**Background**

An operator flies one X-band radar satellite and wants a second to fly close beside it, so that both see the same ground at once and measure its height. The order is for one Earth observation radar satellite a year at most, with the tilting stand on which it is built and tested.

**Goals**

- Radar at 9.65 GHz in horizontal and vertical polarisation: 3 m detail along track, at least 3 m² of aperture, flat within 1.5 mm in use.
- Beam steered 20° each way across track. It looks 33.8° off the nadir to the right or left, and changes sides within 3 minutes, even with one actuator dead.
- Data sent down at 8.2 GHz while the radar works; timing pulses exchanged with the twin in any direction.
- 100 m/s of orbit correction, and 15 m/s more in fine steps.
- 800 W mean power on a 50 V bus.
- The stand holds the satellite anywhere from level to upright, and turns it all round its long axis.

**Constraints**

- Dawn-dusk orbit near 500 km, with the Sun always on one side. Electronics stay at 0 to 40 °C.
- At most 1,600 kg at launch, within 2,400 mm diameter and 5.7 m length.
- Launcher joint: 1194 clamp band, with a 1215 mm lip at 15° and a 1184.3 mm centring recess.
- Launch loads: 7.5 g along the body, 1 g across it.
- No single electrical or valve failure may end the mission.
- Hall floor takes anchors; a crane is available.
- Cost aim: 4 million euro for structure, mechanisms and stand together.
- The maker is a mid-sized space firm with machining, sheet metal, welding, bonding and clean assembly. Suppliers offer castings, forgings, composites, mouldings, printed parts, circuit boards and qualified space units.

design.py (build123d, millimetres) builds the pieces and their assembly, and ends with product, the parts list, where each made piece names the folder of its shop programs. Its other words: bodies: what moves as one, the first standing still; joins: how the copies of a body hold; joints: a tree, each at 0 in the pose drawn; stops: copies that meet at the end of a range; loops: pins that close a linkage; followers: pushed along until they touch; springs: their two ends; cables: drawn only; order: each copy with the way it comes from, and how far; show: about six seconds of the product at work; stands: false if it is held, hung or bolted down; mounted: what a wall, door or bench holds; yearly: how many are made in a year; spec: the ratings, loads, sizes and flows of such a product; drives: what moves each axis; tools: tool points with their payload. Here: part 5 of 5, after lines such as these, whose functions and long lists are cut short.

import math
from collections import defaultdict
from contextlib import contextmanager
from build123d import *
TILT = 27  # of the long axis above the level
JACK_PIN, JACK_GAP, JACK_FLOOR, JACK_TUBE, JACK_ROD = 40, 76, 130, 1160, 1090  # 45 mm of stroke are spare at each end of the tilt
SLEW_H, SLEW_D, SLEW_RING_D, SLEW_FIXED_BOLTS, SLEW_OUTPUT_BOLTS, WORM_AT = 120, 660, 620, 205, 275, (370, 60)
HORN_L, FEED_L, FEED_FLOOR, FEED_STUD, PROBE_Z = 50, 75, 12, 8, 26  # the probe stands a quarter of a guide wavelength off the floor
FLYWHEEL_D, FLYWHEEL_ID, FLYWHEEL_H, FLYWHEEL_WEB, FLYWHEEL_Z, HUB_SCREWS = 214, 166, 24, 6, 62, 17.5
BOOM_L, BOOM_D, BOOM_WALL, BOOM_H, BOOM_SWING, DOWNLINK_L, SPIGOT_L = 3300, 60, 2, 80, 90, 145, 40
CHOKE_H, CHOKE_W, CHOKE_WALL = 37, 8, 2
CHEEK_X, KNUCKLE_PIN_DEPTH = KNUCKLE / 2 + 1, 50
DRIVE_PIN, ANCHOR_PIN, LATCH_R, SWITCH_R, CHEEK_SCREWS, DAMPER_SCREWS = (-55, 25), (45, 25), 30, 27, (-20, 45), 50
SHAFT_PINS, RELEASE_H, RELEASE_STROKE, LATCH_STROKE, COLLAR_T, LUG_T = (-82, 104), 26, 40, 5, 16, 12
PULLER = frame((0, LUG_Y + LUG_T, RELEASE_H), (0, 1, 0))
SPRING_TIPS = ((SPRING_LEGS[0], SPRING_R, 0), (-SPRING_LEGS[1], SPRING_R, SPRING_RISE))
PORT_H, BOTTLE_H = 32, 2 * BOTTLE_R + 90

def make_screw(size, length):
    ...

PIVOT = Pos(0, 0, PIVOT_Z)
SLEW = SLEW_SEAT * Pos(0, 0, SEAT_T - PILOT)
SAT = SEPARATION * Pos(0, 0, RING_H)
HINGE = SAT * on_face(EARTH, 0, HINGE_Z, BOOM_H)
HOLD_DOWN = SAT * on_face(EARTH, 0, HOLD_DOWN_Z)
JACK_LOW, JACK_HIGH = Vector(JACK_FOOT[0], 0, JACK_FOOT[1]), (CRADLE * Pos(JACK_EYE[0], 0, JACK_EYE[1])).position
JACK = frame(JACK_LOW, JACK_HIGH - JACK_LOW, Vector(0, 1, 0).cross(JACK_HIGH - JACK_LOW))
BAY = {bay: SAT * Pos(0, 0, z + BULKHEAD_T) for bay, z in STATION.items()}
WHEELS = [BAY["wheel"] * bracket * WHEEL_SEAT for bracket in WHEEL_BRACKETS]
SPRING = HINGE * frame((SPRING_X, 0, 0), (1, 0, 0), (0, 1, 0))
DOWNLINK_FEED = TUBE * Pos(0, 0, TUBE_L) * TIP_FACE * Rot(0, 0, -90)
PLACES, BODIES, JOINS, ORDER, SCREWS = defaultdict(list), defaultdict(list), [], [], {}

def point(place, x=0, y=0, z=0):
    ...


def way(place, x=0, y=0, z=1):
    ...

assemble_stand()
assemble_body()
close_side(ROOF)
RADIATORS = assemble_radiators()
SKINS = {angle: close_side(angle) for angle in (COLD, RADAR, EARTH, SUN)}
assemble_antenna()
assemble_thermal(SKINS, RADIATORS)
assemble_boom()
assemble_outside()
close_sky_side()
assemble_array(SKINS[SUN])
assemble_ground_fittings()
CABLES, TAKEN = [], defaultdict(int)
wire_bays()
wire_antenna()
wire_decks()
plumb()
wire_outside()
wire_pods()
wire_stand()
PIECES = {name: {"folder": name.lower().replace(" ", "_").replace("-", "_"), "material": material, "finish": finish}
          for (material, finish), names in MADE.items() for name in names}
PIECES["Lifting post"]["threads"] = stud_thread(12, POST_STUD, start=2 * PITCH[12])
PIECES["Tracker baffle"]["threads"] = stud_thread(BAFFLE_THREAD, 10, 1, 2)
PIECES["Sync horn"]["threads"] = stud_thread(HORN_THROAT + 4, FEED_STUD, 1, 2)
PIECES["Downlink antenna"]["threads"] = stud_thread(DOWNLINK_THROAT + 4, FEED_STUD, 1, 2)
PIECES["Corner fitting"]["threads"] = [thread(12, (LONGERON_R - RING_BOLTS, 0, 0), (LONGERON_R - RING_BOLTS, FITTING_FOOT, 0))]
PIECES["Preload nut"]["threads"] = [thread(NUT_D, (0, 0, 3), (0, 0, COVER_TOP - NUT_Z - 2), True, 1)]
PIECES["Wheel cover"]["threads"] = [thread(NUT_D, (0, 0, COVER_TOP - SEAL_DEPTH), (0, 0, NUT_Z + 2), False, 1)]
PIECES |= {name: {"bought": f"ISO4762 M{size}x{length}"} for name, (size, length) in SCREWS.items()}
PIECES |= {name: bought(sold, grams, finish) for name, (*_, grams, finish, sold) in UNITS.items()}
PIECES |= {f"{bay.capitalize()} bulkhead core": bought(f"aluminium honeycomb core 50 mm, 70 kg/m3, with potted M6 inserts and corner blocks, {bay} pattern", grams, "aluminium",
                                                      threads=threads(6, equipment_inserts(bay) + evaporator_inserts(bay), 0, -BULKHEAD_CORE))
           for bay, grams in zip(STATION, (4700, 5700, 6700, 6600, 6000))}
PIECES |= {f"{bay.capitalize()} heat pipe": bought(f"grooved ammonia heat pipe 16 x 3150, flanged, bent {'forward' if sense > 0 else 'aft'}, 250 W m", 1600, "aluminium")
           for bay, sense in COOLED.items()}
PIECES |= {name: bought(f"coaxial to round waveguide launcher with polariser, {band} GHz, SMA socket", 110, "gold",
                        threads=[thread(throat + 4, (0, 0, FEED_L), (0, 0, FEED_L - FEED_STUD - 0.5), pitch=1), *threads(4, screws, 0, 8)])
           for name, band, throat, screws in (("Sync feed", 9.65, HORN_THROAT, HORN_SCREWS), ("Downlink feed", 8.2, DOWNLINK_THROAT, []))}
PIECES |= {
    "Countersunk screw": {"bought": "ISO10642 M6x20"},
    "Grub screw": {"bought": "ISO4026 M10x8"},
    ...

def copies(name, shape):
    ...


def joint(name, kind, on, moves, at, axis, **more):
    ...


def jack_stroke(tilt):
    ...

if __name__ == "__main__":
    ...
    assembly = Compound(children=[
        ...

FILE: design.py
        *copies("Screw M8x70", make_screw(8, 70)),  # Screw M8x70
        *copies("Screw M10x20", make_screw(10, 20)),  # Screw M10x20
        *copies("Screw M10x30", make_screw(10, 30)),  # Screw M10x30
        *copies("Screw M10x35", make_screw(10, 35)),  # Screw M10x35
        *copies("Screw M10x70", make_screw(10, 70)),  # Screw M10x70
        *copies("Screw M12x30", make_screw(12, 30)),  # Screw M12x30
        *copies("Screw M12x40", make_screw(12, 40)),  # Screw M12x40
        *copies("Screw M12x50", make_screw(12, 50)),  # Screw M12x50
        *copies("Screw M12x70", make_screw(12, 70)),  # Screw M12x70
        *copies("Screw M16x45", make_screw(16, 45)),  # Screw M16x45
        *copies("Screw M16x70", make_screw(16, 70)),  # Screw M16x70
        *copies("Screw M16x80", make_screw(16, 80)),  # Screw M16x80
    ])

product = {
    "name": "Radar satellite on its tilting stand",
    "yearly": 1,
    "pieces": PIECES,
    "bodies": dict(BODIES),
    "joins": JOINS,
    "joints": [
        joint("pitch", "hinge", "stand", "cradle", point(PIVOT), (0, -1, 0), range=[-TILT, 90 - TILT], holds_by=["Jack case-1", "Jack rod-1"]),
        joint("jack swing", "hinge", "stand", "jack", JACK_LOW, (0, -1, 0)),  # the loop keeps it within 12 degrees
        joint("jack stroke", "slide", "jack", "jack rod", point(JACK, z=JACK_TUBE), way(JACK), range=[jack_stroke(0), jack_stroke(90)]),
        joint("roll", "hinge", "cradle", "satellite", point(SLEW, z=SLEW_H - 30), way(SAT)),
        *(joint(f"wheel {k}", "hinge", "satellite", f"wheel {k}", point(seat, z=FLYWHEEL_Z), way(seat)) for k, seat in enumerate(WHEELS, 1)),
        joint("release", "slide", "satellite", "release", point(HOLD_DOWN * PULLER), way(HOLD_DOWN * PULLER), range=[0, RELEASE_STROKE]),
        joint("boom", "hinge", "satellite", "boom", point(HINGE), way(HINGE, -1, 0, 0), range=[0, BOOM_SWING], after={"release": RELEASE_STROKE},
              holds_by=["Release pin-1", "Boom collar-1"]),  # once out it is held by the latch, and is stowed again by hand
        joint("latch", "slide", "satellite", "latch", point(HINGE, CHEEK_X, 0, -LATCH_R), way(HINGE, -1, 0, 0), range=[0, LATCH_STROKE]),
    ],
    "loops": [{"between": ["jack rod", "cradle"], "at": list(JACK_HIGH), "axis": [0, 1, 0]}],
    "stops": [{"joint": "boom", "at": BOOM_SWING, "between": ["Drive pin-1", "Spring cheek-1"]}],
    "followers": [{"joint": "latch", "between": ["Latch pin-1", "Boom knuckle-1"], "toward": 1}],
    "springs": [{"copy": "Boom spring-1", "from": ["satellite", list(point(SPRING, *SPRING_TIPS[0]))], "to": ["boom", list(point(SPRING, *SPRING_TIPS[1]))]}],
    "drives": [
        {"joint": "jack stroke", "by": ["Jack case-1", "Jack rod-1"], "rated": 100000, "peak": 130000, "speed": 5, "brake": True},
        {"joint": "roll", "by": ["Slewing drive-1", "Slewing ring-1"], "rated": 6000, "peak": 9000, "speed": 3, "brake": True},
        *({"joint": f"wheel {k}", "by": [f"Wheel stator-{k}", f"Wheel rotor-{k}"], "rated": 0.2, "peak": 0.28, "speed": 22800} for k in range(1, 5)),
        {"joint": "release", "by": ["Pin puller-1", "Release pin-1"], "rated": 450, "peak": 450, "speed": 100},  # pulls once, and is reset by hand
    ],
    "tools": [
        {"on": "Downlink antenna-1", "at": list(point(DOWNLINK_FEED, z=FEED_L + CHOKE_H)), "payload_kg": 0},
        {"on": "Girth ring-1", "at": list(point(BAY["tank"])), "payload_kg": 78},
        {"on": "Gas bottle-1", "at": list(point(BAY["gas"], z=BOTTLE_H / 2)), "payload_kg": 42},
    ],
    # Rails. Bus 35 to 51 V: 33 A from three array sections; 60 A while imaging, from the 108 Ah battery to the radar bay by three 4 mm2 cables.
    #   Each section's 11 A reach the bus only through its regulator board, which shunts them at 50.3 V, and by a second channel at 50.8 V.
    #   On the ground the umbilical socket feeds the bus with 20 A and brings out a serial line; the battery plug closes the battery's isolating relay.
    #   28 V, 5 x 2.2 A from either power board, for 7.5 A of computer, sensors, radio and torque rods. Rail A feeds only the computer of its own tier,
    #   and is switched off by the transponders' direct command; B, for the radios, is always on; C to F run only while that computer asks for them.
    #   Armed 28 V, 2.2 A, only through the arming plug: thruster valves and pin puller. Tank heaters: on the bus, by their thermostats.
    #   9 V, 17 A in each antenna panel, from its converter on the bus. 400 V, 7 A at the stand's terminal box, from a cabinet with the stop button.
    # Each cable carries both leads. Power and data trunks join the five junction blocks, and each unit has a cable to the block of its bay.
    # Wheel motors and Hall sensors: wheel board, by the wheel's socket. Torque rods, valves, bed heaters, pin puller: the computer board.
    #   The two computers meet only at relay contacts, open collectors, diodes and serial lines; each has its own thermistors in the coarse sensors.
    #   End switch, separation switches and coarse sensors: its inputs. Star trackers, inertial unit, receivers, radar electronics: its serial lines.
    #   Panel boards: a cable each from the radar electronics, with serial line, transmit pulse and inhibit.
    #   Jack and slewing drive: a cable each for motor and brake, and one for encoder and limit switches, to the terminal box, which earths the base plate.
    "cables": CABLES,
    "order": ORDER,
    "show": [
        {"move": {"pitch": 50, "roll": 67.6, **{f"wheel {k}": -1440 for k in range(1, 5)}}, "seconds": 2},
        {"move": {"pitch": -TILT, "roll": 30, "wheel 1": -360, "wheel 3": -2520}, "seconds": 2},
        {"move": {"release": RELEASE_STROKE}, "seconds": 0.3},
        {"move": {"boom": BOOM_SWING}, "seconds": 2},
    ],
    "stands": False,
    "mounted": ["Base plate-1", "Foot plate-1", "Foot plate-2"],  # on floor anchors
    "spec": {"grams": 1220000 + 1600000,  # 1340 kg less 120 kg of propellant; stand and ground fittings are an estimate
             "volts": 50, "watts": 800, "loads": [{"in": "Tank dome-1", "bar": 24}]},
}
